**Kick-off memo: four-wheeled sidewalk delivery robot**

A delivery operator wants robots that take meals and parcels from shops to customers along pavements and park paths. It will run the fleet and pay for its repairs, so depot mechanics must be able to change whatever wears or gets hit, with hand tools. We plan 200 a year, as a mid-priced product.

**Load and range**
- 30 kg in at least 45 litres, through an opening that takes a 350 x 300 mm carton and lies no higher than 800 mm.
- 2 m/s top speed; six hours at an average of 150 W, on a 24 V supply.

**Where it goes**
- At most 650 mm wide and 850 mm long over its rigid parts; under 75 kg empty.
- It turns right round on a 1.2 m footway.
- It climbs 8 degrees laden, stands there without power, and stops from full speed there within 1.5 m.
- It crosses 20 mm lips and clears objects 60 mm high between its wheels.
- It works in rain and darkness, and must see people and obstacles all round, and the ground just ahead.
- Drivers must see a lit, coloured marker at least 1 m up.

**People**
- The compartment opens itself for the right customer. Closing, it presses a hand at its outer edges with no more than 50 N. Locked, it resists a 200 N pull.
- Food stays dry, and its compartment can be washed.
- Anyone can stop the robot. With a flat main battery, one person can push it away for half an hour.

**Depots**
- Infrared parking beacons stand 170 mm above the floor. Chargers give 10 A and are plugged in by hand.

We are a small robot builder with sheet-metal and machining suppliers. The budget allows a few moulds, none for a whole body panel, and we have no aluminium welder.

**Design reasoning**

**1. What the pavement asks of each wheel**

I allow 67 kg empty, so 97 kg laden, or 238 N a wheel on average.
- Slope: 97 x 9.81 x sin 8° is 132 N. With 2% rolling drag it is 151 N, or 4.1 N m at each wheel of 108 mm radius.
- A 20 mm lip: the load acts 63 mm behind the edge, so a wheel lifts itself with 238 x 0.063 = 15 N m.
- Bumps: three times that average, 714 N.

**2. Turning on the spot without steering**

With a 424 mm wheelbase and 40° of steering, a steered axle needs a circle of about 1.8 m. That fails on a 1.2 m footway. Two driven wheels with two castors turn well, but must push both castors over a lip: 0.71 x 476 = 338 N from wheels that carry 476 N. Wet paving does not reliably give that grip.

So all four wheels are driven and fixed in direction, and the sides run at different speeds. Scrubbing round takes on average 14 N m a wheel at a friction of 0.8 and 19 N m at 1.1 (1.1 x 238 N x 212/313 x 0.108 m). Inboard gearmotors would take the room of the motor drivers, so each wheel holds a direct-drive motor: 7.5 N m rated, 22 N m peak, with no reducer.

A spring-applied 10 N m brake sits in each hub. The four give 370 N at the ground, against 132 N of slope.

**3. Keeping four wheels on the ground**

On a rigid frame with solid tyres, one lip lifts a wheel. Each wheel therefore has a milled 6061 swing arm and a coil-over damper. Travel is 22 mm up and 9.5 mm down from empty rest. The spring, 4.5 mm wire in seven coils, gives about 31 N/mm, or 10 N/mm at the wheel, so the payload takes 7 mm on average, and about 12 mm at the rear, where most of it sits. One wheel on a 20 mm lip twists each corner by only 5 mm.

If the arm took the motor's reaction, 204 N of peak traction would jack it with 204 x 132/110 = 245 N. An empty wheel carries only 164 N. So the axle turns in the arm, and a 60 mm lever and a link take the reaction to the chassis. At rest the lines of arm and link meet about 5 mm above the ground, which nearly cancels the jacking. The link is not square to its lever, whose effective length falls to 54 mm in droop, so it carries up to 22/0.054 = 407 N, about 8 MPa at its eyes.

The axle is 42CrMo4, 20 mm with a 12 mm bore for the leads. In a bump it sees about 45 MPa at the outer bush (714 N x 43 mm / 684 mm³), and 53 MPa at a laden rear wheel, which carries 280 N at rest.

**4. A low tub and a screwed frame**

Without a welder, the structure is folded 3 mm 5052 sheet, joined by screws and pressed-in nuts. A tub 270 mm wide holds the battery low in the middle, with the drivers at its corners. A 6.35 mm floor plate closes it and carries the cargo and five upright frames. The bulkhead parts electronics from food.

**5. A body with few injection moulds**

The front shell is cut flat and draped hot over a form. The rear shell, deck and lid are pressure-formed on single-sided tools, and the side panels are flat sheet. All are PC-ABS. Only the black face and the two antenna pods are injection-moulded: they carry the recesses and seats that a drape cannot give.

**6. A lid that opens towards the customer**

The display and button are at the back. A lid hinged there would stand between customer and food, and a sliding one needs over 370 mm of deck where only 275 mm lies in front. So it hinges at the front, about its own round edge, which keeps the gap to the deck small throughout.

A worm gear servo turns cranks that move the lid one to one through links. The lid's weight asks about 3.6 N m (1.6 kg at 0.23 m); the servo is rated 6, and its clutch slips at 8 N m opening and 3 closing. Closing, weight and clutch give 6.6 N m: 14 N at the rear edge, and 44 N at 150 mm from the pivot, where side cheeks begin to keep fingers out. The foam gasket needs about 4.5 N m.

The latch claw turns on a pin in its own bracket, so a pull on the lid does not load the latch servo.

**7. Dry food, washable tub**

The tub is moulded foam with no hole but its two screw holes, which stand on bosses above a spill. It holds about 51 litres behind a 402 x 350 mm opening. Wide cartons rest on the bosses, 13 mm above the floor. The tub's middle lies 119 mm behind the wheels' middle, so the rear wheels take 331/424 of the payload. Each then carries about 280 N, and a 20 mm lip asks 280 x 0.063 = 18 N m of it. A gutter with six drains surrounds the opening, whose kerb is 9 mm high.

**8. Seeing and being seen**

Depth cameras look ahead, down at the path and behind; four wide-angle cameras cover the corners and sides, and four ultrasonic sensors the nose. Five small wipers clear the front and side panes. At a blade's mean radius of 28 mm, 1 N of drag asks 0.028 N m of the 0.05 N m rated. The infrared receiver is centred at 171 mm. A glass-fibre pole on a spring base carries a pennant and a lamp.

**9. Power, stopping and pushing**

The pack holds 25.2 V x 50 Ah = 1,260 Wh. The stop button drops the drive contactor and the brakes' supply, while the computer stays on. A reserve pack of 65 Wh can hold four 12 W brakes off; they grip when the rear button is let go.

Motor leads leave through the hollow axle, make a slack S beside the arm and end in a sealed plug. One trunk rises through the floor to the computer.

**Making, at 200 a year**
- Tub, frames, brackets: laser and brake, with flanges that clear the tooling.
- Collars, links, levers: cut from plate, with holes finished in jigs.
- Arms and damper mounts: milled. Shafts, axles and tyre rings: turned; the cross shafts are ground and chromed.
- Wheel housings and covers: 800 each, sand-cast A356, with the seats of bearings and tyre rings turned.
- Tyres, bumpers, cargo tub: rubber and foam moulds.
- Wiper arms, lamp ends, pole holder: printed nylon.
- Bought: motors, brakes, bearings, dampers, servos, cameras, computer, batteries.

**Assembly and service**
1. Fit covers, collars, cross shafts and electronics to the empty tub.
2. Add links, arms with their dampers, and wheels; then fit the floor, pin the dampers to it, and add battery and hatches.
3. Stand up the frames with their equipment; fit the deck and lead its hoses down.
4. Fit the rear shell, cargo tub and lid, whose screws are reached through the open sides.
5. Hang the side panels, push on the front shell, and screw on the flag.

A wheel comes off after one plug, one clamp screw and one circlip. A tyre comes off outward with its ring after six screws, while the wheel stays on its arm. The front shell needs the flag's two screws and four in its flanks. Two screws free the cargo tub, and the battery hatch lies under it.

**Check against the brief**
- Payload 30 kg: 300 N on the floor plate; to be tested.
- Volume and opening: met, 51 litres, 402 x 350 mm, rim at 690 mm.
- Size: met, 558 mm over bumper and lamp, about 770 mm over wipers and bumpers.
- Mass: 67 kg is allowed, against 75, but not yet shown; the pieces' masses have to be added up. The change to the lid must stay within the 8 kg left.
- Speed: 2 m/s is 177 rpm; to be tested under load.
- Six hours: 900 Wh of about 1,165 when new, because charging stops some 95 Wh short to leave room for braking downhill. A pack worn to four fifths of its capacity, when packs are usually replaced, still gives 0.8 x 1,165 = 932 Wh; one of 42 Ah would give only 782 Wh. That margin is thin; to be tested with cold and aged packs. Cross shafts, cables and hatch leave the case no room to grow, but seventy 5 Ah cells, 21.7 mm across and 70 mm high, stand in one layer of 217 x 152 mm. The case is 236 x 176 mm, with 114 mm of height below its handle.
- Turning: met for room, about 850 mm for the hard parts and under 1,000 mm with the pennant blown out. Torque is the weak spot: 19 of 22 N m on grippy ground as an average, and more at the rear wheels when laden, so a laden turn there is to be tested. Laden, and with one speed for each side, the robot would turn about a point 86 mm behind its middle, where the sideways forces of front and rear wheels balance at 189 N each. A rear wheel's grip of 1.1 x 280 = 308 N would then leave √(308² - 189²) = 243 N lengthwise, or 26 N m, which the motors do not have. So in a laden turn the controller gives all four wheels the same torque and lets the front ones run up to three times as fast as the rear. The front wheels carry only 196 N each and slide first; the rear ones roll, and the robot turns about their middle. At 146 N lengthwise, a front wheel's grip of 1.1 x 196 = 216 N leaves √(216² - 146²) = 159 N sideways. The drive's 4 x 146 x 0.231 = 135 N m then matches the resistance of 2 x 159 x 0.424 = 135 N m. That asks 16 of 22 N m, and 216 of the 308 N that a rear wheel can hold. A full circle would take just over 1.2 m, but to face about the robot swings 603 mm to one side and 283 mm to the other: about 890 mm, or 1,080 mm with the pennant. Four motors at peak draw 88 A through an 80 A fuse, for seconds only. Heating is to be tested.
- Slope: met, 4.1 of 7.5 N m. Holding: met, 14 of 40 N m.
- Stopping on the slope: about 0.8 m plus brake delay; to be tested.
- Lips: 18 of 22 N m at a laden rear wheel; to be tested, also in the wet.
- Clearance: met, 74 mm with all wheels at full bump, and about 69 mm under the nose if the tail lifts as the front sinks.
- Closing force: missed near the hinge. By statics it is 44 N at 150 mm from the pivot. It rises nearer the hinge, so whether the cheeks keep fingers out there is to be tested, also with a hand already inside. At the front of the opening, 26 mm from the pivot, it is 6.6/0.026 = 254 N, so touch-sensing strips there and at the cheeks must stop the lid and raise it again before 50 N is reached. Only 2 mm is free under the cheeks, and the gasket fills the 4 mm over the kerb, so lid or deck must make way for them. How, and by what way their leads run, has to be worked out.
- 200 N pull: the claw's pin sees about 39 MPa. The plastic round the striker is weaker; to be tested.
- Opening itself: 3.6 of 6 N m; unlocking for the right customer is to be tested.
- Washing: met, the tub lifts out after two screws.
- Stopping by anyone: met, a 40 mm button on the deck.
- Rain, dry food, darkness and all-round sight: to be tested. The gutter's low kerbs limit how far the robot may tilt in rain; that angle must be worked out and set against the 8 degree slope.
- Marker: met for height, with the yellow pennant from 1.14 m and the lamp from 1.17 m; how well the white lamp lights the cloth is to be tested.
- Pushing: about 1.3 hours by energy; to be tested.
- Beacon and charger: met, 171 mm and a 10 A socket.
- Repairs: few fasteners, times to be tested. A tyre bonded to the wheel housing would mean bench work when it is worn, so each is moulded on an aluminium ring that six M3 screws hold to the housing's outer face. The ring takes 3 of the 36 mm of rubber. At the motor's peak each screw's place passes on 22/(6 x 0.0685) = 54 N, which its clamping holds by friction. Bumpers, light band, pods and wiped panes are bedded in sealant or tape; a way for depots to cut them free and bed new ones is still to be settled.
- Price: not costed. The many screwed and bonded pieces trade labour for tooling.
- Moulds: missed as drawn. The rear shell, deck and lid each need a single-sided forming tool, and the brief allows no mould for a whole body panel. Whoever holds the budget must be asked whether these three may stand; if not, those panels must be redrawn for flat or draped sheet. The nose, rear cover, lid liner, face, pods, tyres, bumpers and cargo tub need moulds too; whether the budget's "few" covers them must be asked as well.

The model that follows does not yet contain the lid's touch-sensing strips or the room for them. They hold up its release, as does the question of the moulds.

design.py (build123d, millimetres) builds the pieces and their assembly, and ends with product, the parts list, where each made piece names the folder of its shop programs. Its other words: bodies: what moves as one, the first standing still; joins: how the copies of a body hold; joints: a tree, each at 0 in the pose drawn; stops: copies that meet at the end of a range; loops: pins that close a linkage; rolls: how it runs on the floor; springs: their two ends; cables: drawn only; order: each copy with the way it comes from, and how far; show: about six seconds of the product at work; along: threaded on before the wire is fixed; bends: pressed aside as the other moves; carries: the load of its use; yearly: how many are made in a year; spec: the ratings, loads, sizes and flows of such a product; drives: what moves each axis; tools: tool points with their payload. Part 1 of 5:

FILE: design.py
"""Four-wheeled sidewalk delivery robot. It faces -y; its left side is +x."""
import functools
import math
from collections import namedtuple

from build123d import *


# ---------------------------------------------------------------- the box
WIDTH, HALF_WIDTH, HALF_LENGTH = 551, 260, 375
CORNER_R, CROWN_R = 110, 1800
FRONT_SEAM, REAR_SEAM, SEAM_GAP = -135, 250, 0.6
SHELL_BOTTOM, SHELL_TOP = 266.5, 677
WALL, DRAFT = 3, 1  # rear shell, deck, lid and covers are pressure-formed in hollow tools; the front shell and its frames are cut flat and draped hot over a form
SLOPE = math.tan(math.radians(DRAFT))
BOSS_D, BONDED_BOSS_D, PILOT_D, PILOT_DEPTH = 7.2, 14, 2.8, 12  # moulded and bonded bosses, for 3.5 mm thread-forming screws

Opening = namedtuple("Opening", "bottom top end radius")
FACE = Opening(464, 643, -185, 35)
BAND = Opening(276, 322, -204, 16)
FRAME_LAP, LEDGE = 10, 8  # frames are bonded behind the shell's openings; the face and the band lie on their ledges
MULLION_X, MULLION_END, MULLION_ANGLE = 164, (204, -348), 32  # a mullion of the face's frame runs from this x round to this point, where its edge is square to the wall
FACE_CLAMPS, CLAMP_Y, CLAMP_D = [(x, z) for x in (-184, 184) for z in (490, 615)], -343.5, 15  # four screws draw the face onto the mullions from behind
EYE_X, EYE_Z, EYE_SIZE, EYE_FLOOR = 137.5, 548, (27, 118), -366
WINDOW_Z, WINDOW_SIZE, PANE_T, FACET_Y = 601, (148, 41), 2, -373.5  # the pane lies flush in a flat, so that the wipers run on and off it
WINDOW_FLOOR = FACET_Y + PANE_T
WIPER_X, WIPER_Z, WIPER_PARK, WIPER_SWEEP = (-50, 0, 50), 635, 7, 120  # parked so many degrees below the level
SIDE_WIPER_AT, SIDE_WIPER_PARK, SIDE_WIPER_SWEEP = (-246, 632), 20, 80
WIPER_LENGTH, WIPER_HUB, WIPER_BAR, BLADE_FROM, BLADE_T, BLADE_PRESS = 42, (11, 5.7), 3, 16, 1, 0.2
WIPER_SERVO, WIPER_COLLAR, WIPER_NOSE, WIPER_SHAFT = (23, 12, 22), (9, 4), (7, 7), (4, 3)  # its case; then across and long
CREASE_Y, CREASE_Z = -349, 524  # the back of the trapezoid recess
RECESS_SIDE = [(81, -373, 500), (62, CREASE_Y, CREASE_Z), (67, -374, 549)]
PATH_PANE_AT, PATH_HOLE_Z, PATH_HOLE = 21.5, 540, (98, 13)  # up the recess's ceiling; the hole passes 95% of the camera's 87 x 58 degrees
NOTCH_TIP, NOTCH_ROOT = (221, -341, 527), (236, -234, 520)  # the wedge in each front corner
NOTCH_TOP, NOTCH_BOTTOM = (HALF_WIDTH, -208, 551), (HALF_WIDTH, -208, 488)
SIDE_PANE_Y, SIDE_PANE_Z, SIDE_PANE_SIZE = -227, 604, (58, 46)
CAMERA_D, CAMERA_PITCH = 12, 0.5  # M12 x 0.5, the S-mount thread
HEADLIGHT_Z, HEADLIGHT_SIZE = 302, (140, 24)
DISPLAY_Z, DISPLAY_SIZE, DISPLAY_FLOOR = 651, (92, 31), 373.8
BUTTON_Z, BUTTON_D, BUTTON_FLOOR, PANEL_HOLE = 593, 32, 373.8, 22.5  # IEC 60947-5-1 panel hole for 22 mm operators
SLOT_Z, SLOT_SIZE, SLOT_FLOOR = 316, (117, 20), 373.8
LOCK_Z, LOCK_D, LOCK_LENGTH, DIMPLE_DEPTH = 482, 10, 22, 0.9  # the latch's release lock lies flush in the larger dimple
DIMPLES = [(0, LOCK_Z, 13), (-18, 626, 7)]
FLANK_Y, FLANK_Z = -160, (298, 395)  # screws in the front shell's flanks
CHARGE_AT, KEY_AT = (-220, 372), (-220, 420)  # charging socket and key switch, on the right flank
FINGER_SLIT = (73, 3)
BUMPER_Z, BUMPER_FROM, BUMPER_THICK = (270, 322), 108, WIDTH / 2 - HALF_WIDTH

DECK_Z, RIM_Z, RIM_INSET, RIM_UNDER, ROOT_R = 690, 679, 12, 677.5, 2  # the rim's underside is skimmed flat over the shells
LID_FRONT, LID_GAP, LID_SKIRT, LID_TAB, LID_BEVEL = -100, 2, 8, 282, 1
WELL_FRONT, WELL_INSET, WELL_CORNER, GUTTER_Z = LID_FRONT - LID_GAP, 14, 4, 662
# The lid turns about the middle of its own round front edge, so the gap to the deck never passes 5 mm; cheeks under its sides keep fingers out beside the hinge
LID_PIVOT_Y, LID_PIVOT_Z, CHEEK = LID_FRONT + LID_SKIRT, DECK_Z - LID_SKIRT, (90, 150, 18)  # a cheek: its length at the foot and at the root, its depth
LINER_FRONT, LINER_INSET, LINER_Z, LINER_WALL = -80, 20.5, 675, 2.6
BEAD_X, BEAD_SIZE = (-130, 0, 130), (30, 300)  # the liner's beads rise to the lid's skin
DISH_Y, DISH_D, DISH_FLOOR_D, DISH_Z = -210, 104, 66, 666
RAIN_SENSOR_Y, RAIN_SENSOR_D, RAIN_SENSOR_HOLE = -286, 32, 20
POD_AT, POD_SPLAY = (98, -189), 24.5
POD_BACK, POD_TIP, POD_WIDTH, POD_R, POD_WALL = -31, 198, 55, 21, 2.5
POD_UNDER, POD_SEAM, POD_TOP = 33, 41, 55
POD_SCREW, POD_BOSS, POD_PILOT, POD_CABLE_HOLE = 20, (9, 19), 3.4, 12  # the boss: across, high
POLE_Y, POLE_OFF, POLE_D, POLE_WALL, POLE_Z = -212, 8.5, 12, 2, (735, 1160)
HOLDER_Z, HOLDER_TOP, HOLDER_D, HOLDER_T, HOLDER_SCREW, HOLDER_SEAT, HOLDER_WAY = 657, 683, 50, 13, 15, 8, -1.5
BASE_D, BASE_BORE, BASE_STUD, BASE_SPIGOT = 13, 4, 17, 40  # the pole's foot is a white spring base, which lies flat at 3 N m
FLAG_PLUG, FLAG_NOSE_D, FLAG_SOCKET_D = (7, 11), 5, 8  # the lamp's plug, behind the holder
LAMP_Z, LAMP_D, LAMP_WALL, LAMP_LAP = (1174, 1323), 28, 2, 6
PENNANT_Z, PENNANT_FLY, PENNANT_TIP_R, PENNANT_SWING, PENNANT_T = (1145, 1324), 170, 10, 25, 0.5
STAFF_D, STAFF_AT, STAFF_LUG = 3, 19, (7, 7)  # the pennant's sleeve hangs on a staff beside the lamp, between two lugs (across, high)
SLEEVE_LEAN, SLEEVE_LAP, HOIST_BAND = 30, 6, 14

# ---------------------------------------------------------------- chassis and frame
SHEET, THIN_SHEET, FLOOR_T, PLATE, THICK_PLATE = 3.04, 1.9, 6.35, 9.53, 12.7  # stock gauges
FLOOR_Z, FLOOR_INSET = 269, 7.5
FLOOR_TOP = FLOOR_Z + FLOOR_T
NOSE_Y, TAIL_Y, COVER_RIM, COVER_HALF, COVER_Z, COVER_R = -335, 322, 275, 166, (99, 266), 16
NOSE_BROW = (227, -309, 236)  # the nose's top steps back: from this height, to this y and height
SONAR_X, SONAR_Z, SONAR_D, SONAR_LENGTH, SONAR_BEVEL = (-135, -100, 100, 135), 207, 16, 13, 1.5
DOCK_Z, DOCK_SIZE = 171, (137, 57)
DOCK_OPENING, DOCK_RECEIVER = (60, 20), (70, 30, 12)  # behind the pane
RATING_PLATE, RATING_Z = (108, 62, 0.5), 204
TUB_HALF, TUB_END, TUB_Z, TUB_WING, TUB_WING_TOP, HAT_HALF = 135, 303, 104, 160, 258, 161
COVER_SCREWS = [(x, z) for x in (-90, 90) for z in (145, 232)]
HAT_SCREWS = [(x, y) for x in (-150, 150) for y in (-245, -60, 60, 245)]
BATTERY = (236, 176, 150)
Hatch = namedtuple("Hatch", "y length rows")  # in the floor: middle, length, and its rows of screws
BATTERY_HATCH, BAY_HATCH = Hatch(90, 386, (-175, -65, 50, 160)), Hatch(-208, 150, (-55, 40))  # the rows fit one way round only
HATCH_WIDTH, HATCH_LAP, HATCH_SCREW_X, HATCH_SEAL_T = 276, (16, 8), 130, 1
PAD_T, PAD_X = 24, 100  # the foam that holds the battery down is squeezed by a quarter
POST_Y, POST_T, POST_TOP, POST_FOOT, POST_FEET = -170, 4.76, (644.5, 666.5), (-240, -184), (-19, 19)  # the flag's post
KERB, LATCH_KERB, DRAIN_D = 6, 11, 8  # the rims in the gutter, and its drains
SEAL_KERB_TOP, LIP_INSET, TAPE_Z, TAPE_T = 671, 13.5, (668, 676), 13  # the lid's seal, and the tape behind the shells' tops
DRAINS = [(side * x, y) for side in (1, -1) for x, y in ((219, -70), (233, 215), (185, 336))]
DISH_DRAIN, DISH_OUTLET = (-22, DISH_Y), (-188, -278)
FLOOR_DRAINS, TUB_DRAINS, PLUG_HOLE = [(side * x, y) for side in (1, -1) for x, y in ((215, -290), (218, 180))], [(100, -128), (-100, 128)], 12
CARRIER_Y, CARRIER_HALF, CARRIER_TOP = -340, 175, 666
DECK_BRACKET, DECK_SCREW_Z = (30, 26), 656  # two brackets, so wide and with so long a foot, tie the deck's front to the carrier
BULKHEAD_Y, BULKHEAD_HALF = -110, 226
REAR_FRAME_Y, SIDE_FRAME_X, SIDE_FRAME_HALF, SIDE_FLANGE, SIDE_HEAD, SIDE_SHOULDER = 346, 245, 150, 168, 112, 628
SIDE_Y = (FRONT_SEAM + REAR_SEAM) / 2
FLANGE, FLANGE_HOLE = 19, 10  # flat of a fixing flange, and where its holes lie on it
FLANGE_REACH = 2 * SHEET + FLANGE_HOLE  # from a frame's outer face to those holes
# Six ball studs locate the front shell and its face in grommets of the carrier; the screws in its flanks hold it on
SHELL_STUDS, FACE_STUDS = ([(x, z) for z in heights for x in (-95, 95)] for heights in ((335, 440), (615,)))
STUD_Y, STUD_HOLE = CARRIER_Y - 5, 12
REAR_BOSSES = [(x, z) for x in (-150, 150) for z in (345, 490, 625)]
# A side panel's studs enter keyholes in its frame and slide back; the front shell then shuts it in
PANEL_STUDS, PANEL_SLIDE, STUD_NECK, STUD_HEAD, STUD_FOOT_D = [(u, z) for u in (-110, 110) for z in (305, 468, 605)], 8, (6, 3.15), (10, 2.5), 16
CARRIER_FEET, CARRIER_TABS, BULKHEAD_FEET, BULKHEAD_TOPS = (-140, -62, 62, 140), (-110, 110), (-205, -90, 90, 205), (-100, 0, 100)
REAR_FEET, REAR_TABS, SIDE_FEET, SIDE_TOPS = (-152, 0, 152), (-125, 125), (-72, 0, 72), (-45, 45)
TIE_U, TIE_Z = 138, (345, 450, 570)  # the screws between side frames and bulkhead
CARGO_HALF, CARGO_Y, CARGO_WALL, CARGO_FLOOR, CARGO_R, CARGO_TOP, TUB_PLAY = 211, (-66, 304), 10, 14, 40, 668, 2
HAND_POCKET, HAND_Z, RIM_TAPE = (100, 30, 6), 615, (3, 8)  # blind pockets to lift the tub by, and the tape that seals its rim to the deck
CARGO_SCREWS, CARGO_BOSS, CARGO_WASHER = [(side * 178, sum(CARGO_Y) / 2) for side in (1, -1)], (36, 22), (5.2, 19, 2)  # the bosses stand above a spill

# ---------------------------------------------------------------- wheels; z runs outward from the tyre's middle
TRACK, WHEELBASE = 462, 424
TYRE_R, TYRE_WIDTH, RIM_R, FLANGE_R = 108, 50, 72, 74
TYRE_RING_R, TYRE_LIP_R, TYRE_LIP_T = 75, 64, 3  # the tyre is moulded on a ring, whose lip is screwed to the housing's outer face
TREAD_COUNT, TREAD_DEPTH, TREAD_WIDTH, TREAD_ANGLE = 28, 1.4, 2.6, -66
TREAD_LONG, TREAD_SHORT = (8, 24, 42, 64), (34, 44, 54, 64)  # degrees round the crown: the chevrons' arms, and the short grooves between them
CUSHION = (176, 14)  # a ring of softer rubber inside the tyre: across, wide
CAP_R, CAP_Z, CAP_FOOT, INNER_CAP_Z = 50, 36, (58, 28), -32  # the hub is a dish: a flat cap, a cone, and a shallow slope out to the tyre
RIM_END, ROTOR_R, ROTOR_Z, STACK_Z = -21, 65, (-12, 18), (-11, 17)
STATOR_R, STATOR_BORE_R, STATOR_SEAT, SLOTS, POLES = 59.5, 40, -2, 27, 30
AXLE_END, AXLE_D, AXLE_FLAT, AXLE_BORE, AXLE_TIP, COLLAR_Z = -78, 20, 8.5, 12, 27, (-14, -4)
WIRE_HOLE_Z, WIRE_HOLE_D, COLLAR_R = -9, 7.5, 15
PHASE_D, SENSOR_D = 2.8, 4.5  # three phase leads of 2.5 mm2, and ten cores for the sensors and the brake
AXLE_LEADS = [(SENSOR_D, 0, 2.4), (PHASE_D, -3, -1), (PHASE_D, 3, -1), (PHASE_D, 0, -3.2)]  # where each lies in the axle's bore
WEB_TOP, CARRIER_END, KEY_SIZE, KEY_Z = 9.5, 11.5, (6.35, 6.35, 11), 2.6  # ANSI B17.1 square key, 1/4 inch
KEY_DEPTH, AXLE_WASHER = 3.6, (17, 28, 2.5)  # ISO 7092, under the axle's nut
INNER_BEARING_Z, OUTER_BEARING_Z, SEAL_Z, HUB_R, HUB_FLATS = -26, 21, -33, 21, 36
HUB_END, NUT_RECESS_R, NUT_RECESS_Z = OUTER_BEARING_Z - 1.5, 15, OUTER_BEARING_Z + 0.2  # the hub's mouth is recessed, so that it turns clear of the axle's nut
RIM_SCREW_R, BRAKE_SCREW_R, WEB_HOLE_R = 68.5, 35.5, 23
BRAKE_D, BRAKE_END, BRAKE_SEAT = 88, CARRIER_END + 19, CARRIER_END + 15.5
MAGNET_Z, MAGNET_T, HUB_WALL = 31, 2.5, 4

# ---------------------------------------------------------------- suspension
PIVOT_Y, PIVOT_Z, SHAFT_D, PIVOT_D, BUSH_D, BUSH_FLANGE, BUSH_LENGTH = 102, 132, 24, 20, 23, 1.5, 11.5
BUSH_BEND, BUSH_CHAMFER = 1, 1.5  # ISO 3547: the radius under a flange, and the bore's chamfer that clears it
ARM_X, ARM_WIDTH, ARM_BOSS_R, ARM_RANGE = 180.5, 24, 19, (-5, 11.5)
ARM_INNER, ARM_OUTER = (ARM_X + side * (ARM_WIDTH / 2 + BUSH_FLANGE) for side in (-1, 1))  # over the bushes' flanges
ARM_AXLE = (WHEELBASE / 2 - PIVOT_Y, TYRE_R - PIVOT_Z)
ARM_WAIST, ARM_BOTTOM, ARM_END, ARM_EYE = -17, -52, 134, (62, -29)
# The axle turns in the arm; a lever and a link take the motor's reaction to the chassis. The lines of arm and link meet at the ground, so traction does not jack the arm.
LEVER_LENGTH, LEVER_HALF, PINCH_AT, ANCHOR_UP = 60, 16, -15.5, 74
LINK = Vector(ARM_AXLE[0], ARM_AXLE[1] + LEVER_LENGTH - ANCHOR_UP)
LINK_T, LINK_WIDTH, LINK_PIN, LINK_SHOULDER, LINK_BUSH_D, LINK_THREAD = 6.35, 18, 8, 10, 10, 6
COLLAR_FACE, LEVER_X = TUB_HALF + THICK_PLATE, ARM_INNER - 0.2 - PLATE
LINK_X = (COLLAR_FACE + LEVER_X - LINK_T) / 2  # the link floats on its screws' shoulders
EYE_SLOT, DAMPER_PIN, DAMPER_TOP = (28, 11), 8, 248
DAMPER_LENGTH = DAMPER_TOP - PIVOT_Z - ARM_EYE[1]
SPRING_SEAT, SPRING_FITTED, SPRING_FREE, SPRING_D, SPRING_WIRE, SPRING_COILS = 27, 70, 77, 31, 4.5, 7
DAMPER_D, DAMPER_NOSE, PISTON_Z = 20, 52, (85, 91)
MOUNT_SIZE, MOUNT_BASE, MOUNT_R, MOUNT_SCREW = (48, 30), 10, 11, 17
COLLAR_SCREWS = [(-19, 0), (19, 0), (0, 52)]
SPACER_D, SPACER_LIP, END_FLOAT = 32, 3, 0.3  # a cup over each shoulder of a cross shaft locates it between its collars
SHAFT_SHOULDER, SHAFT_HALF, SPACER_LENGTH = ARM_INNER - SPACER_LIP, ARM_OUTER + END_FLOAT, ARM_INNER - COLLAR_FACE - END_FLOAT
THRUST_WASHER, PIVOT_WASHER = (20, 28, 1), (9, 28, 3)  # DIN 988 and ISO 7094: they reach the flat of a bush's flange
SOCKET_AT, SOCKET_D, PLUG_LENGTH = (256, 225), 16, 37  # each motor's plug; it passes through the arm's bushes

# ---------------------------------------------------------------- lid hinge and latch
HINGE_Y, HINGE_Z, HINGE_D, LID_RANGE = -130, 665, 12, 90
# On each side, a crank on the motor's shaft, a link and a gooseneck on the lid make a parallelogram.
CRANK_R, CRANK_ANGLE, CRANK_END_R, CRANK_LUG = 50, -128, 7, (26, 33)  # the lug meets the bulkhead when the lid is open
CRANK_TIP, LID_LINK = Vector(CRANK_R, 0).rotate(Axis.Z, CRANK_ANGLE), Vector(LID_PIVOT_Y - HINGE_Y, LID_PIVOT_Z - HINGE_Z)
LID_LINK_T, LID_LINK_PIN, LID_LINK_SHOULDER = 4.76, 6, 5
NECK_X, NECK_PAD, NECK_SCREWS, NECK_SLOT, EYE_R = 226.5, (110, 6.5), (67, 82), (33, 89), 4.6  # measured back from the lid's pivot; both screws lie behind the bow, over the slot
NECK_MIDDLE, NECK_FACE = NECK_X + PLATE / 2, NECK_X + PLATE
PIVOT_PIN, EYE_BUSH = (4, 14), (5.5, 4, 0.75, 9.5)  # the bush: outside, length, its flange's thickness and size
STAND_X, STAND_WIDTH, STAND_SHOULDER, STAND_NECK, STAND_SCREWS = NECK_FACE + EYE_BUSH[2] + 0.1, 14.5, 6.4, 7, (198, 218)  # the stands that carry the lid's pivots
BLOCK_WIDTH, BLOCK_FOOT, BLOCK_SCREWS = 16, 14, (627, 640)
BLOCK_X = BULKHEAD_HALF - BLOCK_WIDTH / 2
LID_MOTOR_X, LID_MOTOR_PIN = 158, -24
LID_MOTOR_SCREWS = [(x, z) for x in (-10, 10) for z in (-34, -22)]
LATCH_X, LATCH_Z, LATCH_RANGE, STRIKER_R, STRIKER_HALF, STRIKER_D, STRIKER_BEND = 62, 620, 60, 24, 14, 5, 7.5
STIFFENER, STIFFENER_FRONT = (9, 260, 9), -75
SERVO, HORN_T = (28.5, 46.5, 34), 3.5
LATCH_Y = REAR_FRAME_Y - SHEET - SERVO[0] / 2
SERVO_X = LATCH_X - SHEET / 2 - HORN_T - 0.1 - SERVO[2] / 2
SERVO_SCREWS, HORN_SCREW, SERVO_GROMMET = [(-6, -28), (6, -4)], 7.5, (6, 1.5)
CLAW_PIN, CLAW_TAIL, BRACKET_GAP, BRACKET_SCREWS = (6, 16), (19, 11), 2.2, (-12, 12)
BRACKET_X = LATCH_X + (SHEET + THICK_PLATE) / 2 + BRACKET_GAP

# ---------------------------------------------------------------- electrics
LIGHT_BOARD, LIGHT_HOLE, LED_PITCH, LIGHT_STAND = (136, 18), 62, 20, 12
DRIVER_BOARD, DRIVER_HOLES, DRIVER_AT = (110, 70), (102, 62), (88, 207)
POWER_BOARD, POWER_HOLES, POWER_Y = (130, 100), (122, 92), BAY_HATCH.y
BOARD_T, BOARD_STAND = 1.6, 8
BUSBAR_Y, CONTACTOR_Y, FUSE_Y, FOOT_PITCH = 140, 200, 256, 66
DEPTH_CAMERA_PITCH, DOWN_TAB_Z, DOWN_TAB_HALF, DOWN_TAB_HOLE, CAMERA_STAND = 45, 586, 36, 10, 17
Unit = namedtuple("Unit", "at size pitch")  # a boxed unit on the bulkhead: (x, z), outside, screw pitch
COMPUTER = Unit((0, 470), (150, 130, 72), (125, 105))
ROUTER = Unit((-150, 520), (82, 74, 25), (60, 50))
RECEIVER = Unit((-150, 410), (70, 55, 20), (50, 36))
CONVERTER = Unit((150, 400), (74, 110, 32), (56, 90))
RESERVE = Unit((-180, 331), (78, 90, 40), (60, 80))  # it frees the brakes when the main pack cannot; its screws go into ears, beyond the cells
RESERVE_CELLS, RESERVE_EAR = 70, 9
IMU_AT, IMU_PITCH = (218, -170), 36
FAN_AT, FAN_PITCH, SPEAKER_AT, SPEAKER_PITCH = (-75, -240), 50, (205, -235), 42
TRUNK_AT, TRUNK_D, TRUNK_SLOT = (45, -215), 40, 10
SOCKET_PITCH, SOCKET_HEIGHT, SOCKET_DEPTH = 15, 20, 6  # the computer's two rows
LIGHT_PLUG = (0, 5.6)
DRIVER_PLUGS = {"supply": (-48, 14), "phases": (0, 27), "sensors": (22, -30), "bus in": (-34, -30), "bus out": (-20, -30)}
POWER_PLUGS = {"supply": (58, 28), "key": (58, 4), "charge": (58, -28), "converter": (34, -43), "lid": (15, -43), "latch": (0, -43), "stop": (-15.5, -43), "computer": (-28, -44), "bus": (-42, -44),
               "tether": (46, -43), "reserve": (46, -32), "tow": (-28, -34), "contactor": (45, 43), **{f"brake {k}": (x, 43) for k, x in enumerate((1, 11, 21, 31), 1)},
               **{f"light {k}": (x, 44) for k, x in enumerate((-16, -26, -36, -46), 1)}, **{f"sonar {k}": (-59, y) for k, y in enumerate((27, 9, -9, -27), 1)}}


def damper_travel(angle):
    """How far the damper shortens when its arm rises by this angle."""
    eye = Vector(*ARM_EYE).rotate(Axis.Z, angle)
    return DAMPER_LENGTH - (Vector(ARM_EYE[0], DAMPER_TOP - PIVOT_Z) - eye).length


DROOP, BUMP = (round(damper_travel(angle), 2) for angle in ARM_RANGE)
UP, DOWN, FRONT, BACK, LEFT, RIGHT = (0, 0, 1), (0, 0, -1), (0, -1, 0), (0, 1, 0), (1, 0, 0), (-1, 0, 0)
BOTTOM = (Align.CENTER, Align.CENTER, Align.MIN)
OUTWARD = (Align.CENTER, Align.MIN)


# ================================================================ shapes that several pieces are cut from
def grid(pitch):
    return [(i * pitch[0] / 2, j * pitch[1] / 2) for i in (-1, 1) for j in (-1, 1)]


def across(y):
    """The upright plane at y: its x and y are the robot's x and z, and it faces forward."""
    return Plane.XZ.offset(-y)


def level(z):
    return Plane.XY.offset(z)


def outline(corners, plane=Plane.XY):
    """A polygon; a third number rounds that corner."""
    with BuildSketch() as shape:
        with BuildLine():
            Polyline([c[:2] for c in corners], close=True)
        make_face()
        for c in corners:
            if len(c) > 2:
                fillet(shape.vertices().sort_by_distance((*c[:2], 0))[0], c[2])
    return plane * shape.sketch


def rounded(size, radius, at=(0, 0), plane=Plane.XY, grow=0):
    """A rectangle with round corners; with a radius of half its width, a slot or a circle."""
    w, h, r = size[0] + 2 * grow, size[1] + 2 * grow, radius + grow
    with BuildSketch(plane) as shape:
        with Locations(at):
            if w == h == 2 * r:
                Circle(r)
            elif min(w, h) == 2 * r:
                SlotOverall(max(w, h), 2 * r, rotation=90 * (h > w))
            else:
                RectangleRounded(w, h, r)
    return shape.sketch


def disc(d, at=(0, 0), plane=Plane.XY, grow=0):
    return rounded((d, d), d / 2, at, plane, grow)


def section(points):
    """Half of a turned piece, as (radius, z)."""
    return outline(points, Plane.XZ)


def drafted(sketch, amount, angle=1.0):
    """A prism that narrows by the angle (or widens, if it is negative) as it leaves its sketch."""
    face = sketch.faces()[0]
    way = face.normal_at() * math.copysign(1, amount)
    with BuildPart() as prism:
        extrude(face, amount=abs(amount), dir=way)
        draft([f for f in prism.faces() if abs(f.normal_at().dot(way)) < 0.5], Plane(face.center(), z_dir=way), angle)
    return prism.part


def end_points(inset, seam, tip):
    """Seam, start and end of the corner, and middle of one end of the box, seen from above."""
    way, seam, tip = math.copysign(1, tip), abs(seam), abs(tip)
    out = Vector(1, SLOPE).normalized()
    along, crown = Vector(-out.Y, out.X), Vector(0, tip - CROWN_R)
    start = Vector(HALF_WIDTH, seam) - out * CORNER_R - crown
    run = math.sqrt(start.dot(along) ** 2 - start.length ** 2 + (CROWN_R - CORNER_R) ** 2) - start.dot(along)
    centre, ahead, r = crown + start + along * run, (start + along * run).normalized(), CORNER_R - inset
    points = [Vector(HALF_WIDTH - inset / out.X, seam), centre + out * r, centre + (out + ahead).normalized() * r, centre + ahead * r, Vector(0, tip - inset)]
    return [(p.X, way * p.Y) for p in points]


def plan(inset, z=0):
    """The box seen from above: straight sides, round corners, crowned ends."""
    ends = [end_points(inset, FRONT_SEAM, -HALF_LENGTH), end_points(inset, REAR_SEAM, HALF_LENGTH)]
    with BuildSketch() as shape:
        with BuildLine():
            for end in ends:
                other = [(-x, y) for x, y in end]
                for half in (end, other):
                    Line(half[0], half[1])
                    ThreePointArc(half[1], half[2], half[3])
                ThreePointArc(end[3], end[4], other[3])
            for side in (1, -1):
                Line(*[(side * end[0][0], end[0][1]) for end in ends])
        make_face()
    face = shape.face()
    return Pos(0, 0, z) * (face if face.normal_at().Z > 0 else -face)


@functools.cache
def hull(inset):
    with BuildPart() as body:
        extrude(plan(inset, 100), amount=760)
    return body.part


def slab(corners):
    """A side view (y, z), carried right across the robot."""
    with BuildPart() as body:
        extrude(outline(corners, Plane.YZ), amount=340, both=True)
    return body.part


def shell_zone(seam, way):
    """The height of an end shell."""
    start, end = seam + way * SEAM_GAP / 2, way * (HALF_LENGTH + 15)
    return slab([(start, SHELL_BOTTOM), (end, SHELL_BOTTOM), (end, SHELL_TOP), (start, SHELL_TOP)])


def opening(hole, grow):
    """The opening for the face or the band; it narrows toward its round ends, for draft."""
    front, back = -HALF_LENGTH - 15, hole.end + grow
    low, high, lean, r = hole.bottom - grow, hole.top + grow, (back - front) * SLOPE, hole.radius + grow
    return slab([(front, low), (back, low + lean, r), (back, high - lean, r), (front, high)])


def side_wall(side, y, z, inset=0):
    """The plane on the drafted side of the front shell, facing out."""
    out = Vector(side, -SLOPE, 0).normalized()
    return Plane(Vector(side * (HALF_WIDTH + (y - FRONT_SEAM) * SLOPE), y, z) - out * inset, x_dir=Vector(0, 0, 1).cross(out), z_dir=out)


def crown_y(x, inset):
    return HALF_LENGTH - CROWN_R + math.sqrt((CROWN_R - inset) ** 2 - x ** 2)


def boss(tip, way, length):
    """A cored screw boss on the back of the face; the wall lies at length from its tip."""
    lean = length * SLOPE
    with BuildPart() as body:
        revolve(section([(PILOT_D / 2, 0), (BOSS_D / 2, 0), (BOSS_D / 2 + lean, length + WALL), (0, length + WALL), (0, length - 0.4), (PILOT_D / 2 - lean, length - 0.4)]), Axis.Z)
    return (Plane(tip, z_dir=way) * body.part) & hull(WALL / 2)


def pressed(sketch, amount, radius):
    """A recess that widens from its floor, the sketch; on a formed wall's inside its edge is round."""
    with BuildPart() as recess:
        add(drafted(sketch, amount, -3))
        if radius:
            fillet(recess.faces().sort_by_distance(sketch.center())[0].edges(), radius)
    return recess.part


def bonded_boss(length, x=0):
    """Sawn from rod and solvent-welded to a formed wall. z = 0 is its tip; x from the middle of a crowned end, its foot is mitred."""
    with BuildPart() as body:
        Cylinder(BONDED_BOSS_D / 2, length + 2, align=BOTTOM)
        split(bisect_by=Plane((0, 0, length), z_dir=(x, 0, crown_y(x, WALL) - HALF_LENGTH + CROWN_R)), keep=Keep.BOTTOM)
        revolve(section([(0, 0), (PILOT_D / 2, 0), (PILOT_D / 2, PILOT_DEPTH), (0, PILOT_DEPTH + 0.3 * PILOT_D)]), Axis.Z, mode=Mode.SUBTRACT)
    return body.part


def facing(points, toward):
    """The plane through three points, looking that way."""
    a, b, c = (Vector(p) for p in points)
    normal = (b - a).cross(c - a).normalized()
    return Plane(a, z_dir=normal if normal.dot(Vector(toward)) > 0 else -normal)


def wedge(planes, grow, centre, size):
    """What lies in front of all these planes."""
    with BuildPart() as body:
        with Locations(centre):
            Box(*size)
        for plane in planes:
            split(bisect_by=plane.offset(-grow), keep=Keep.TOP)
    return body.part


def mirrored(points, side):
    return [(side * x, y, z) for x, y, z in points]


RECESS_FLOOR = Plane((0, CREASE_Y, CREASE_Z), x_dir=(1, 0, 0), z_dir=(0, -1, 1))
RECESS_CEILING = Plane((0, CREASE_Y, CREASE_Z), x_dir=(1, 0, 0), z_dir=(0, -1, -1))


def notch_end(side):
    """The wall of a corner recess that its camera looks out of."""
    root, top, bottom = (Vector(p) for p in mirrored([NOTCH_ROOT, NOTCH_TOP, NOTCH_BOTTOM], side))
    return Plane(root + ((top + bottom) / 2 - root) * 0.52, z_dir=facing([root, top, bottom], (0, -1, 0)).z_dir)


def facet(grow):
    """The flat in the crown, from the window's sill up."""
    sill = WINDOW_Z - WINDOW_SIZE[1] / 2 - 0.5
    return drafted(rounded((WINDOW_SIZE[0] + 20, 100), 3, (0, sill + 50), across(FACET_Y + grow), grow), 12, -2)


def face_recesses(grow):
    sides = [facing(mirrored(RECESS_SIDE, side), (0, -1, 0)) for side in (1, -1)]
    found = [wedge([RECESS_FLOOR, RECESS_CEILING, *sides], grow, (0, -360, CREASE_Z), (260, 50, 120))]
    for side in (1, -1):
        walls = [facing(mirrored([NOTCH_TIP, NOTCH_ROOT, edge], side), (side, 0, 0)) for edge in (NOTCH_TOP, NOTCH_BOTTOM)]
        found.append(wedge([*walls, notch_end(side)], grow, (side * 235, -280, CREASE_Z), (70, 190, 160)))
        found.append(drafted(rounded(EYE_SIZE, EYE_SIZE[0] / 2, (side * EYE_X, EYE_Z), across(EYE_FLOOR + grow), grow), 14, -1))
    return found + [facet(grow), drafted(rounded(WINDOW_SIZE, 3, (0, WINDOW_Z), across(WINDOW_FLOOR + grow), grow), 12, -2)]


# ================================================================ shells
def front_sheet(inset, side_view):
    """A sheet that is bent to the front of the box."""
    with BuildPart() as sheet:
        add(hull(inset) & side_view)
        add(hull(inset + WALL), mode=Mode.SUBTRACT)
    return sheet.part


HOLDER_HOLES = [(-HOLDER_SCREW, 0, 5.5), (HOLDER_SCREW, 0, 5.5), (0, HOLDER_WAY, FLAG_PLUG[0] + 0.5)]
FLANK_HOLES = ([(side_wall(side, FLANK_Y, z), 4.5) for side in (1, -1) for z in FLANK_Z] + [(side_wall(-1, *place), PANEL_HOLE) for place in (CHARGE_AT, KEY_AT)]
               + [(side_wall(-1, POLE_Y + u, HOLDER_Z + v), d) for u, v, d in HOLDER_HOLES])
WINDOW_SILL, WINDOW_HEAD, WIPER_WAY = FACE.bottom + LEDGE, FACE.top - LEDGE, WIPER_COLLAR[0] + 1
CLAMP_HOLE, CLAMP_BORE = 9.5, 8  # the face's bosses float in the mullions' holes, and each clamp follows its boss


def make_front_shell():
    with BuildPart() as shell:
        add(front_sheet(0, shell_zone(FRONT_SEAM, -1)))
        add([opening(hole, 0) for hole in (FACE, BAND)], mode=Mode.SUBTRACT)
        for wall, d in FLANK_HOLES:
            extrude(disc(d, plane=wall), amount=5, both=True, mode=Mode.SUBTRACT)
    return shell.part


FRAME_HOLES = {WIPER_WAY: [(x, WIPER_Z) for x in WIPER_X], CLAMP_HOLE: FACE_CLAMPS}


def corner_window(side):
    """Behind an end of the face."""
    front, end, low, high, r, turn = -HALF_LENGTH, FACE.end - LEDGE, WINDOW_SILL + 3, WINDOW_HEAD - 3, FACE.radius - LEDGE, math.radians(MULLION_ANGLE)
    with BuildPart() as window:
        add(slab([(front, low), (end, low, r), (end, high, r), (front, high)]))
        split(bisect_by=Plane((side * MULLION_END[0], MULLION_END[1], 0), z_dir=(side * math.cos(turn), math.sin(turn), 0)), keep=Keep.TOP)
        split(bisect_by=Plane((side * MULLION_X, 0, 0), z_dir=(side, 0, 0)), keep=Keep.TOP)
    return window.part


def make_face_frame(machined=True):
    """Its ends step down under the flag's post"""
    front, end, low, high, step = -HALF_LENGTH, FACE.end + FRAME_LAP, FACE.bottom - FRAME_LAP, FACE.top + FRAME_LAP, POST_TOP[0] - 0.5
    with BuildPart() as frame:
        add(front_sheet(WALL, slab([(front, low), (end, low, 5), (end, step, 5), (POLE_Y - 30, step), (POLE_Y - 40, high), (front, high)])))
        extrude(rounded((2 * MULLION_X, WINDOW_HEAD - WINDOW_SILL), 4, (0, (WINDOW_SILL + WINDOW_HEAD) / 2), across(CARRIER_Y)), amount=40, mode=Mode.SUBTRACT)
        for side in (1, -1):
            add(corner_window(side), mode=Mode.SUBTRACT)
            extrude(disc(WIPER_WAY, plane=side_wall(side, *SIDE_WIPER_AT, WALL)), amount=5, both=True, mode=Mode.SUBTRACT)
        if machined:
            add(opening(FACE, 0) & facet(WALL), mode=Mode.SUBTRACT)
            for d, places in FRAME_HOLES.items():
                for place in places:
                    extrude(disc(d, place, across(CARRIER_Y)), amount=40, mode=Mode.SUBTRACT)
    return frame.part


def make_band_frame():
    """It ends just over the floor's seal"""
    front, end, low, high = -HALF_LENGTH, BAND.end + FRAME_LAP, FLOOR_Z + SEAL_TAPE[1] + 0.1, BAND.top + FRAME_LAP / 2
    with BuildPart() as frame:
        add(front_sheet(WALL, slab([(front, low), (end, low, 5), (end, high, 5), (front, high)])))
        extrude(rounded(HEADLIGHT_SIZE, 4, (0, HEADLIGHT_Z), across(CARRIER_Y)), amount=40, mode=Mode.SUBTRACT)
    return frame.part


FRONT_BOSS, REAR_BOSS = ((round(crown_y(x, WALL) - abs(y), 2), x) for x, y in ((SHELL_STUDS[1][0], STUD_Y), (REAR_BOSSES[-1][0], REAR_FRAME_Y)))


def make_front_boss():
    return bonded_boss(*FRONT_BOSS)


def make_rear_boss():
    return bonded_boss(*REAR_BOSS)


CLAMP_FLOOR, CLAMP_GAP = 2.5, 0.5


def make_face_clamp():
    """A cup over a boss of the face, whose rim lies on the back of a mullion. z = 0 is its screw's seat"""
    x, z = FACE_CLAMPS[-1]
    with BuildPart() as clamp:
        add(ring(0, CLAMP_D, 0, 20, 0.5))
        add([ring(0, 4, 0, CLAMP_FLOOR), ring(0, CLAMP_BORE, CLAMP_FLOOR, 20)], mode=Mode.SUBTRACT)
        add(across(CLAMP_Y).location.inverse() * Pos(-x, 0, -z) * hull(2 * WALL), mode=Mode.INTERSECT)
    return clamp.part


def face_room():
    with BuildPart() as room:
        add(hull(WALL))
        *deep, flat, window = face_recesses(WALL)
        for recess in deep:
            add(recess, mode=Mode.SUBTRACT)
            fillet(room.edges(Select.NEW), WALL / 2)
        add([flat, window], mode=Mode.SUBTRACT)
    return room.part


FACE_SPRUE = (67, WINDOW_Z, 6)  # drilled out behind the pane
WIPER_HOLE, CLAMP_BOSS = WIPER_NOSE[0] + 0.1, 12.5
FACE_HOLES = [hole for side in (1, -1) for hole in ((notch_end(side), CAMERA_D), (side_wall(side, SIDE_PANE_Y, SIDE_PANE_Z), CAMERA_D), (side_wall(side, *SIDE_WIPER_AT), WIPER_HOLE))]


def make_face_cover(drilled=True):
    with BuildPart() as face:
        add(hull(0) & opening(FACE, -0.5))
        add(face_room(), mode=Mode.SUBTRACT)
        add(face_recesses(0), mode=Mode.SUBTRACT)
        add([drafted(disc(WIPER_COLLAR[0] + 0.5, (x, WIPER_Z), across(FACET_Y + WALL)), -PANE_T) for x in WIPER_X])  # the servos' seats
        add([drafted(disc(WIPER_HOLE, (x, WIPER_Z), across(FACET_Y + WALL + PANE_T)), 10, -DRAFT) for x in WIPER_X], mode=Mode.SUBTRACT)
        with BuildSketch(across(-340)) as windows:
            with Locations((-EYE_X, EYE_Z), (EYE_X, EYE_Z)):
                SlotOverall(EYE_SIZE[1] - 7, EYE_SIZE[0] - 7, rotation=90)
            with Locations((0, WINDOW_Z)):
                RectangleRounded(118, 26, 3)
            with Locations((0, PATH_HOLE_Z)):
                RectangleRounded(*PATH_HOLE, 3)
        add([drafted(window, 40, -DRAFT) for window in windows.sketch.faces()], mode=Mode.SUBTRACT)
        add([boss((x, STUD_Y, z), FRONT, crown_y(x, WALL) + STUD_Y) for x, z in FACE_STUDS])
        add([boss((x, CLAMP_Y - CLAMP_FLOOR - CLAMP_GAP, z), FRONT, CLAMP_BOSS) for x, z in FACE_CLAMPS])
        if drilled:
            extrude(disc(FACE_SPRUE[2], FACE_SPRUE[:2], across(-360)), amount=20, mode=Mode.SUBTRACT)
            for wall, d in FACE_HOLES:
                extrude(disc(d, plane=wall), amount=5, both=True, mode=Mode.SUBTRACT)
    return face.part


def make_light_band():
    return front_sheet(0, opening(BAND, -0.5))


def rear_shell_body(inset):
    shapes = [(DISPLAY_SIZE, 4, (0, DISPLAY_Z), DISPLAY_FLOOR), ((BUTTON_D + 1,) * 2, (BUTTON_D + 1) / 2, (0, BUTTON_Z), BUTTON_FLOOR), (SLOT_SIZE, SLOT_SIZE[1] / 2, (0, SLOT_Z), SLOT_FLOOR)]
    shapes += [((d, d), d / 2, (x, z), HALF_LENGTH - DIMPLE_DEPTH) for x, z, d in DIMPLES if d > 3 * inset]
    with BuildPart() as body:
        add(hull(inset))
        if not inset:
            add(drafted(rounded(SLOT_SIZE, SLOT_SIZE[1] / 2, (0, SLOT_Z), across(SLOT_FLOOR - 1), 4), -4.2, 12))  # the slot's bezel
        add([pressed(rounded(size, r, place, across(floor - inset), inset), -12, inset) for size, r, place, floor in shapes], mode=Mode.SUBTRACT)
    return body.part


REAR_HOLES = [(BUTTON_Z, PANEL_HOLE), (LOCK_Z, LOCK_D + 0.1)]


def rear_windows():
    """For the display and the camera, and the slit under the lid's tab; in the robot's x and z."""
    return [rounded(DISPLAY_SIZE, 7.5, (0, DISPLAY_Z), grow=-4), rounded(SLOT_SIZE, SLOT_SIZE[1] / 2, (0, SLOT_Z), grow=-3.5), rounded((FINGER_SLIT[0], 12), 3.5, (0, SHELL_TOP + 6 - FINGER_SLIT[1]))]


def make_rear_shell():
    with BuildPart() as shell:
        add(rear_shell_body(0) & shell_zone(REAR_SEAM, 1))
        add(rear_shell_body(WALL), mode=Mode.SUBTRACT)
        for window in rear_windows() + [disc(d, (0, z)) for z, d in REAR_HOLES]:
            extrude(across(HALF_LENGTH - 12) * window, amount=20, dir=BACK, mode=Mode.SUBTRACT)
    return shell.part


PANEL_LENGTH, SEAM_STRIP, STRIP_LAP = REAR_SEAM - FRONT_SEAM - SEAM_GAP, (18, 372, 1), 4
STUD_STAND = HALF_WIDTH - WALL - SIDE_FRAME_X


def make_side_panel():
    return pane((PANEL_LENGTH, SHELL_TOP - SHELL_BOTTOM), 0.5, WALL)


def make_seam_strip():
    """Bonded behind each end of a side panel, it closes the seam"""
    return pane(SEAM_STRIP[:2], 2, SEAM_STRIP[2])


STUD_TOP = STUD_STAND + STUD_NECK[1] + STUD_HEAD[1]


def make_panel_stud():
    """z = 0 is the foot that is bonded to the panel"""
    neck, head = STUD_NECK[0] / 2, STUD_HEAD[0] / 2
    return turned([(0, 0), (STUD_FOOT_D / 2, 0), (STUD_FOOT_D / 2, STUD_STAND), (neck, STUD_STAND), (neck, STUD_TOP - STUD_HEAD[1]), (head, STUD_TOP - STUD_HEAD[1]), (head, STUD_TOP - 1),
                   (head - 1, STUD_TOP), (0, STUD_TOP)])


def make_bumper():
    """The left one, about its own middle height; turned over it is the right one."""
    half, start = (BUMPER_Z[1] - BUMPER_Z[0]) / 2, REAR_SEAM + 1
    ends = outline([(BUMPER_FROM, start), (HALF_WIDTH + 6, start), (HALF_WIDTH + 24, start + 18), (HALF_WIDTH + 24, 400), (BUMPER_FROM, 400)])
    with BuildPart() as bumper:
        extrude(plan(-BUMPER_THICK), amount=half, both=True)
        chamfer(bumper.edges().filter_by(Axis.Z, reverse=True), 3)
        extrude(ends, amount=half, both=True, mode=Mode.INTERSECT)
        extrude(plan(0), amount=half + 1, both=True, mode=Mode.SUBTRACT)
    return bumper.part

# ================================================================ deck, lid, pods
def rear_plan(inset, front, z, corner):
    """The plan behind y = front."""
    with BuildSketch(level(z)) as shape:
        add(plan(inset))
        with Locations((0, front)):
            Rectangle(600, 600, align=OUTWARD, mode=Mode.INTERSECT)
        fillet(shape.vertices().group_by(Axis.Y)[0], corner)
    return shape.sketch


def cargo_plan(grow, z):
    return rounded((2 * CARGO_HALF, CARGO_Y[1] - CARGO_Y[0]), CARGO_R, (0, sum(CARGO_Y) / 2), level(z), grow)


def rimmed(inset):
    """The top of the box. Its bevelled rim runs on past the edge into a skirt, which is trimmed off."""
    lean = math.atan2(RIM_INSET, DECK_Z - RIM_Z)
    start = RIM_Z - OVERHANG / math.tan(lean) - inset / math.sin(lean)
    with BuildPart() as body:
        add(drafted(plan(-OVERHANG, start), GUTTER_Z - 2 * WALL - start, -5))
        loft([plan(-OVERHANG, start), plan((DECK_Z - inset - start) * math.tan(lean) - OVERHANG, DECK_Z - inset)], ruled=True)
    return body.part


LATCH_HOLE, OVERHANG = (2 * STRIKER_HALF + 14, 16), 7


def gutter_openings(grow=0):
    """The cargo opening, the goosenecks' slots behind the line on which the lid's front edge drips, and the latch's hole, each with the top of its kerb"""
    start, end = NECK_SLOT
    slots = [(rounded((PLATE + 4, end - start), 3.5, (side * NECK_MIDDLE, LID_PIVOT_Y + (start + end) / 2), grow=grow), GUTTER_Z + KERB) for side in (1, -1)]
    return [(cargo_plan(TUB_PLAY + grow, 0), SEAL_KERB_TOP), *slots, (rounded(LATCH_HOLE, 4, (LATCH_X, LATCH_Y), grow=grow), GUTTER_Z + LATCH_KERB)]


def gutter(grow):
    """The lid's well. Kerbs keep its water from the openings, and the lid's gasket seals on the largest."""
    with BuildPart() as well:
        add(drafted(rear_plan(WELL_INSET - grow, WELL_FRONT - grow, DECK_Z + 1, WELL_CORNER + grow), GUTTER_Z - grow - DECK_Z - 1, DRAFT))
        add([drafted(level(top - grow) * shape, GUTTER_Z - top - 1, -3) for shape, top in gutter_openings(WALL - grow)], mode=Mode.SUBTRACT)
        fillet(well.edges().group_by(Axis.Z)[0], ROOT_R + 0.85 * grow)
    return well.part


def deck_body(inset):
    """All that lies under the deck's upper face, or a wall further down."""
    with BuildPart() as dish:
        revolve(section([(0, DISH_Z - inset), (DISH_FLOOR_D / 2 + inset / 2, DISH_Z - inset, 8 + inset), (DISH_D / 2 + inset * 1.3, DECK_Z), (0, DECK_Z)]), Axis.Z)
    with BuildPart() as body:
        add(rimmed(inset))
        add(pressed(rounded((LID_TAB + 2 * LID_GAP, 60), 2, (0, HALF_LENGTH), level(RIM_UNDER + WALL - inset), 1.1 * inset), 20, inset), mode=Mode.SUBTRACT)
        if inset:  # the sheet gathers in the inside corners round the well
            add(drafted(rear_plan(WELL_INSET - inset + 0.3, WELL_FRONT - inset + 0.3, DECK_Z - 4.3, WELL_CORNER + inset), 2, -45), mode=Mode.SUBTRACT)
            add(drafted(rear_plan(WELL_INSET - inset + 0.3, WELL_FRONT + 3, DECK_Z - 7.1, WELL_CORNER), 2.5, -50), mode=Mode.SUBTRACT)
            extrude(plan(-1, RIM_UNDER), amount=-10)
        add([gutter(inset), Pos(0, DISH_Y) * dish.part], mode=Mode.SUBTRACT)
    return body.part


def make_deck_lip():
    """Bonded on edge under the deck's front, it is the land for the sealing tape where the lid's well is not"""
    return front_sheet(LIP_INSET, slab([(FRONT_SEAM, TAPE_Z[0]), (-HALF_LENGTH, TAPE_Z[0]), (-HALF_LENGTH, DECK_Z - WALL), (FRONT_SEAM, DECK_Z - WALL)]))


def make_deck_seal():
    """Foam tape behind the seam between deck and shells; they squeeze it by a fifth and more"""
    with BuildPart() as seal:
        extrude(plan(LIP_INSET + 0.2 - TAPE_T) - plan(LIP_INSET + 0.2), amount=TAPE_Z[1] - TAPE_Z[0], dir=UP)
    return seal.part


def pod_place(side):
    return Pos(side * POD_AT[0], POD_AT[1], DECK_Z) * Rot(0, 0, side * POD_SPLAY - 90)


GUTTER_SCREWS = ([(side * (SIDE_FRAME_X - FLANGE_REACH), SIDE_Y + u) for side in (1, -1) for u in SIDE_TOPS] + [(x, REAR_FRAME_Y - FLANGE_REACH) for x in REAR_TABS]
                 + [(x, BULKHEAD_Y + FLANGE_REACH) for x in BULKHEAD_TOPS])
STAND_HOLES = [(side * x, LID_PIVOT_Y) for side in (1, -1) for x in STAND_SCREWS]
DECK_SCREWS = [(x, DECK_SCREW_Z) for x in CARRIER_TABS]
POD_HOLES = [[tuple((pod_place(side) * Pos(u, 0)).position)[:2] for side in (1, -1) for u in places] for places in ((-POD_SCREW, POD_SCREW), (0,))]
DECK_HOLES = {4.5: POD_HOLES[0], 5: GUTTER_SCREWS + STAND_HOLES, DRAIN_D: DRAINS + [DISH_DRAIN], POD_CABLE_HOLE: POD_HOLES[1], RAIN_SENSOR_HOLE: [(0, RAIN_SENSOR_Y)], PANEL_HOLE: [(0, DISH_Y)]}


def make_deck():
    with BuildPart() as deck:
        add(deck_body(0) & hull(0))
        add(deck_body(WALL), mode=Mode.SUBTRACT)
        for shape in [shape for shape, top in gutter_openings()] + [disc(d, place) for d, places in DECK_HOLES.items() for place in places]:
            extrude(level(GUTTER_Z - WALL) * shape, amount=DECK_Z - GUTTER_Z + WALL, dir=UP, mode=Mode.SUBTRACT)
    return deck.part


def deck_bracket_blank():
    """Its leg lies on the carrier's front, and its foot is bonded under the deck; y is the height"""
    (width, foot), top = DECK_BRACKET, DECK_Z - WALL - 2 * THIN_SHEET
    leg = outline([(-width / 2, DECK_SCREW_Z - 8, 4), (width / 2, DECK_SCREW_Z - 8, 4), (width / 2, top), (-width / 2, top)])
    return Blank(pierced(leg, (4.5, [(0, DECK_SCREW_Z)])), [Flange((0, top), 90, width, -90, leaf(width, foot))], THIN_SHEET)


def make_deck_bracket():
    return folded(deck_bracket_blank())


LID_FOOT, SKIRT_WALL = LID_PIVOT_Z - CHEEK[2], 2.75


def lid_plan(inset, z):
    with BuildSketch() as shape:
        add(rounded((LID_TAB - 2 * inset, 60), 2, (0, HALF_LENGTH)))
        add(plan(1 + inset), mode=Mode.INTERSECT)
        add(rear_plan(WELL_INSET + LID_GAP + inset, LID_FRONT - 10, 0, 4))
        for end, radius in ((0, 2 + inset), (-1, 4 - inset)):  # the tab's roots and tips
            fillet(shape.vertices().filter_by(lambda v: abs(abs(v.X) - LID_TAB / 2 + inset) < 0.01).group_by(Axis.Y)[end], radius)
    return level(z) * shape.sketch


def lid_body(inset):
    """As deep as the cheeks all round; the skirt is drawn thinner than the top."""
    skirt, top = min(inset, SKIRT_WALL), DECK_Z - inset
    front = LID_FRONT + skirt
    with BuildPart() as body:
        add(drafted(lid_plan(skirt, top), LID_FOOT - top, -DRAFT))
        chamfer(body.edges().group_by(Axis.Z)[-1], LID_BEVEL - inset / 10)
        add(slab([(front - (top - LID_FOOT) * SLOPE, LID_FOOT), (front, top, LID_SKIRT - inset), (400, top), (400, LID_FOOT)]), mode=Mode.INTERSECT)
    return body.part


RELIEF_X, RELIEF_Z = (STAND_X - 1.5, STAND_X + SHEET + 0.8), LID_PIVOT_Z + 4.8  # two notches in the front edge pass the stands as the lid turns


def make_lid():
    foot, root, depth = CHEEK
    edge = [(LID_FRONT - 5, LID_PIVOT_Z), (LID_PIVOT_Y, LID_PIVOT_Z), (LID_PIVOT_Y, LID_FOOT), (LID_PIVOT_Y + foot, LID_FOOT), (LID_PIVOT_Y + root, LID_PIVOT_Z), (400, LID_PIVOT_Z)]
    with BuildPart() as lid:
        add(lid_body(0) & slab(edge + [(400, DECK_Z + 1), (LID_FRONT - 5, DECK_Z + 1)]))
        add(lid_body(WALL), mode=Mode.SUBTRACT)
        with Locations([(side * sum(RELIEF_X) / 2, LID_FRONT, RELIEF_Z) for side in (1, -1)]):
            Box(RELIEF_X[1] - RELIEF_X[0], 2 * LID_SKIRT, LID_SKIRT, align=(Align.CENTER, Align.CENTER, Align.MAX), mode=Mode.SUBTRACT)
    return lid.part


NECK_HOLES = [(side * NECK_MIDDLE, LID_PIVOT_Y + u) for side in (1, -1) for u in NECK_SCREWS]
STRIKER_LEGS = [(LATCH_X + side * STRIKER_HALF, LATCH_Y) for side in (1, -1)]


def liner_bead(x, grow):
    top = DECK_Z - WALL - LINER_WALL + grow
    with BuildPart() as bead:
        add(drafted(rounded(BEAD_SIZE, BEAD_SIZE[0] / 2, (x, sum(CARGO_Y) / 2), level(top), grow * math.tan(math.radians(22.5))), LINER_Z - 1 - top, -45))
        fillet(bead.edges().group_by(Axis.Z)[-1], 5 + grow)
    return bead.part


def liner_body(inset):
    """Its sides are drawn thinner than its floor."""
    top, side = DECK_Z - WALL, 0.9 * inset
    with BuildPart() as body:
        add(drafted(rear_plan(LINER_INSET + side, LINER_FRONT + side, top, 3.5 - side), LINER_Z + inset - top, 2 * DRAFT))
        if not inset:
            fillet(body.edges().group_by(Axis.Z)[0], LINER_WALL)
        add([liner_bead(x, inset) for x in BEAD_X], mode=Mode.SUBTRACT)
    return body.part


def make_lid_liner():
    """A beaded pan; bonded under the lid by its rim and its beads, the two are a stiff box"""
    with BuildPart() as liner:
        add(liner_body(0))
        add(liner_body(LINER_WALL), mode=Mode.SUBTRACT)
        with BuildSketch(level(LINER_Z)) as holes:
            with Locations(NECK_HOLES):
                Circle(2.25)
            with Locations(STRIKER_LEGS):
                Circle(2.75)
        extrude(holes.sketch, amount=LINER_WALL, mode=Mode.SUBTRACT)
    return liner.part


def make_lid_stiffener():
    """Bonded into the liner; a gooseneck is screwed to it from below. y = 0 is the lid's pivot"""
    with BuildPart() as bar:
        with Locations((0, STIFFENER_FRONT - LID_PIVOT_Y)):
            Box(*STIFFENER, align=(Align.CENTER, Align.MIN, Align.MIN))
        with Locations([(0, u) for u in NECK_SCREWS]):
            Cylinder(2, STIFFENER[2], align=BOTTOM, mode=Mode.SUBTRACT)
    return bar.part


GASKET_T, GASKET_WIDTH = 6, 7


def make_lid_gasket():
    """Semi-closed-cell foam: squeezed by a third on the deck's kerb it gives 4 kPa, which asks 4.5 N m of the lid"""
    with BuildPart() as gasket:
        extrude(cargo_plan(GASKET_WIDTH, 0) - cargo_plan(0, 0), amount=GASKET_T)
    return gasket.part


def cargo_room():
    return drafted(cargo_plan(-CARGO_WALL, CARGO_TOP), FLOOR_TOP + CARGO_FLOOR - CARGO_TOP)


def hand_pocket(side):
    """It widens toward the tub's inside."""
    length, height, depth = HAND_POCKET
    bottom = CARGO_HALF - CARGO_WALL - (CARGO_TOP - HAND_Z) * math.tan(math.radians(1)) + depth
    return drafted(rounded((length, height), height / 2, (sum(CARGO_Y) / 2, HAND_Z), Plane.YZ.offset(side * bottom)), -side * (depth + 3), -2)


def make_cargo_tub():
    """Steam-moulded EPP; it has no opening but its top and its screw holes. With two screws out it lifts by its pockets, for washing and to reach the battery"""
    with BuildPart() as tub:
        add(drafted(cargo_plan(0, CARGO_TOP), FLOOR_TOP - CARGO_TOP))
        chamfer(tub.edges().group_by(Axis.Z)[0], 6)
        add([cargo_room(), hand_pocket(1), hand_pocket(-1)], mode=Mode.SUBTRACT)
        add([drafted(disc(CARGO_BOSS[0], place, level(FLOOR_TOP + CARGO_FLOOR)), CARGO_BOSS[1] - CARGO_FLOOR, 20) for place in CARGO_SCREWS])
        add([drafted(disc(8.2, place, level(FLOOR_TOP)), CARGO_BOSS[1], -1) for place in CARGO_SCREWS], mode=Mode.SUBTRACT)
        add(drafted(rounded((HATCH_WIDTH, 460), 8, (0, BATTERY_HATCH.y), level(FLOOR_TOP), 3), HATCH_SEAL_T + SHEET), mode=Mode.SUBTRACT)
    return tub.part


def make_cargo_seal():
    """Foam tape round the tub's rim; the deck's opening squeezes it by a third"""
    with BuildPart() as seal:
        extrude(cargo_plan(RIM_TAPE[0] - 0.15, 0) - cargo_plan(-0.15, 0), amount=RIM_TAPE[1])
    return seal.part
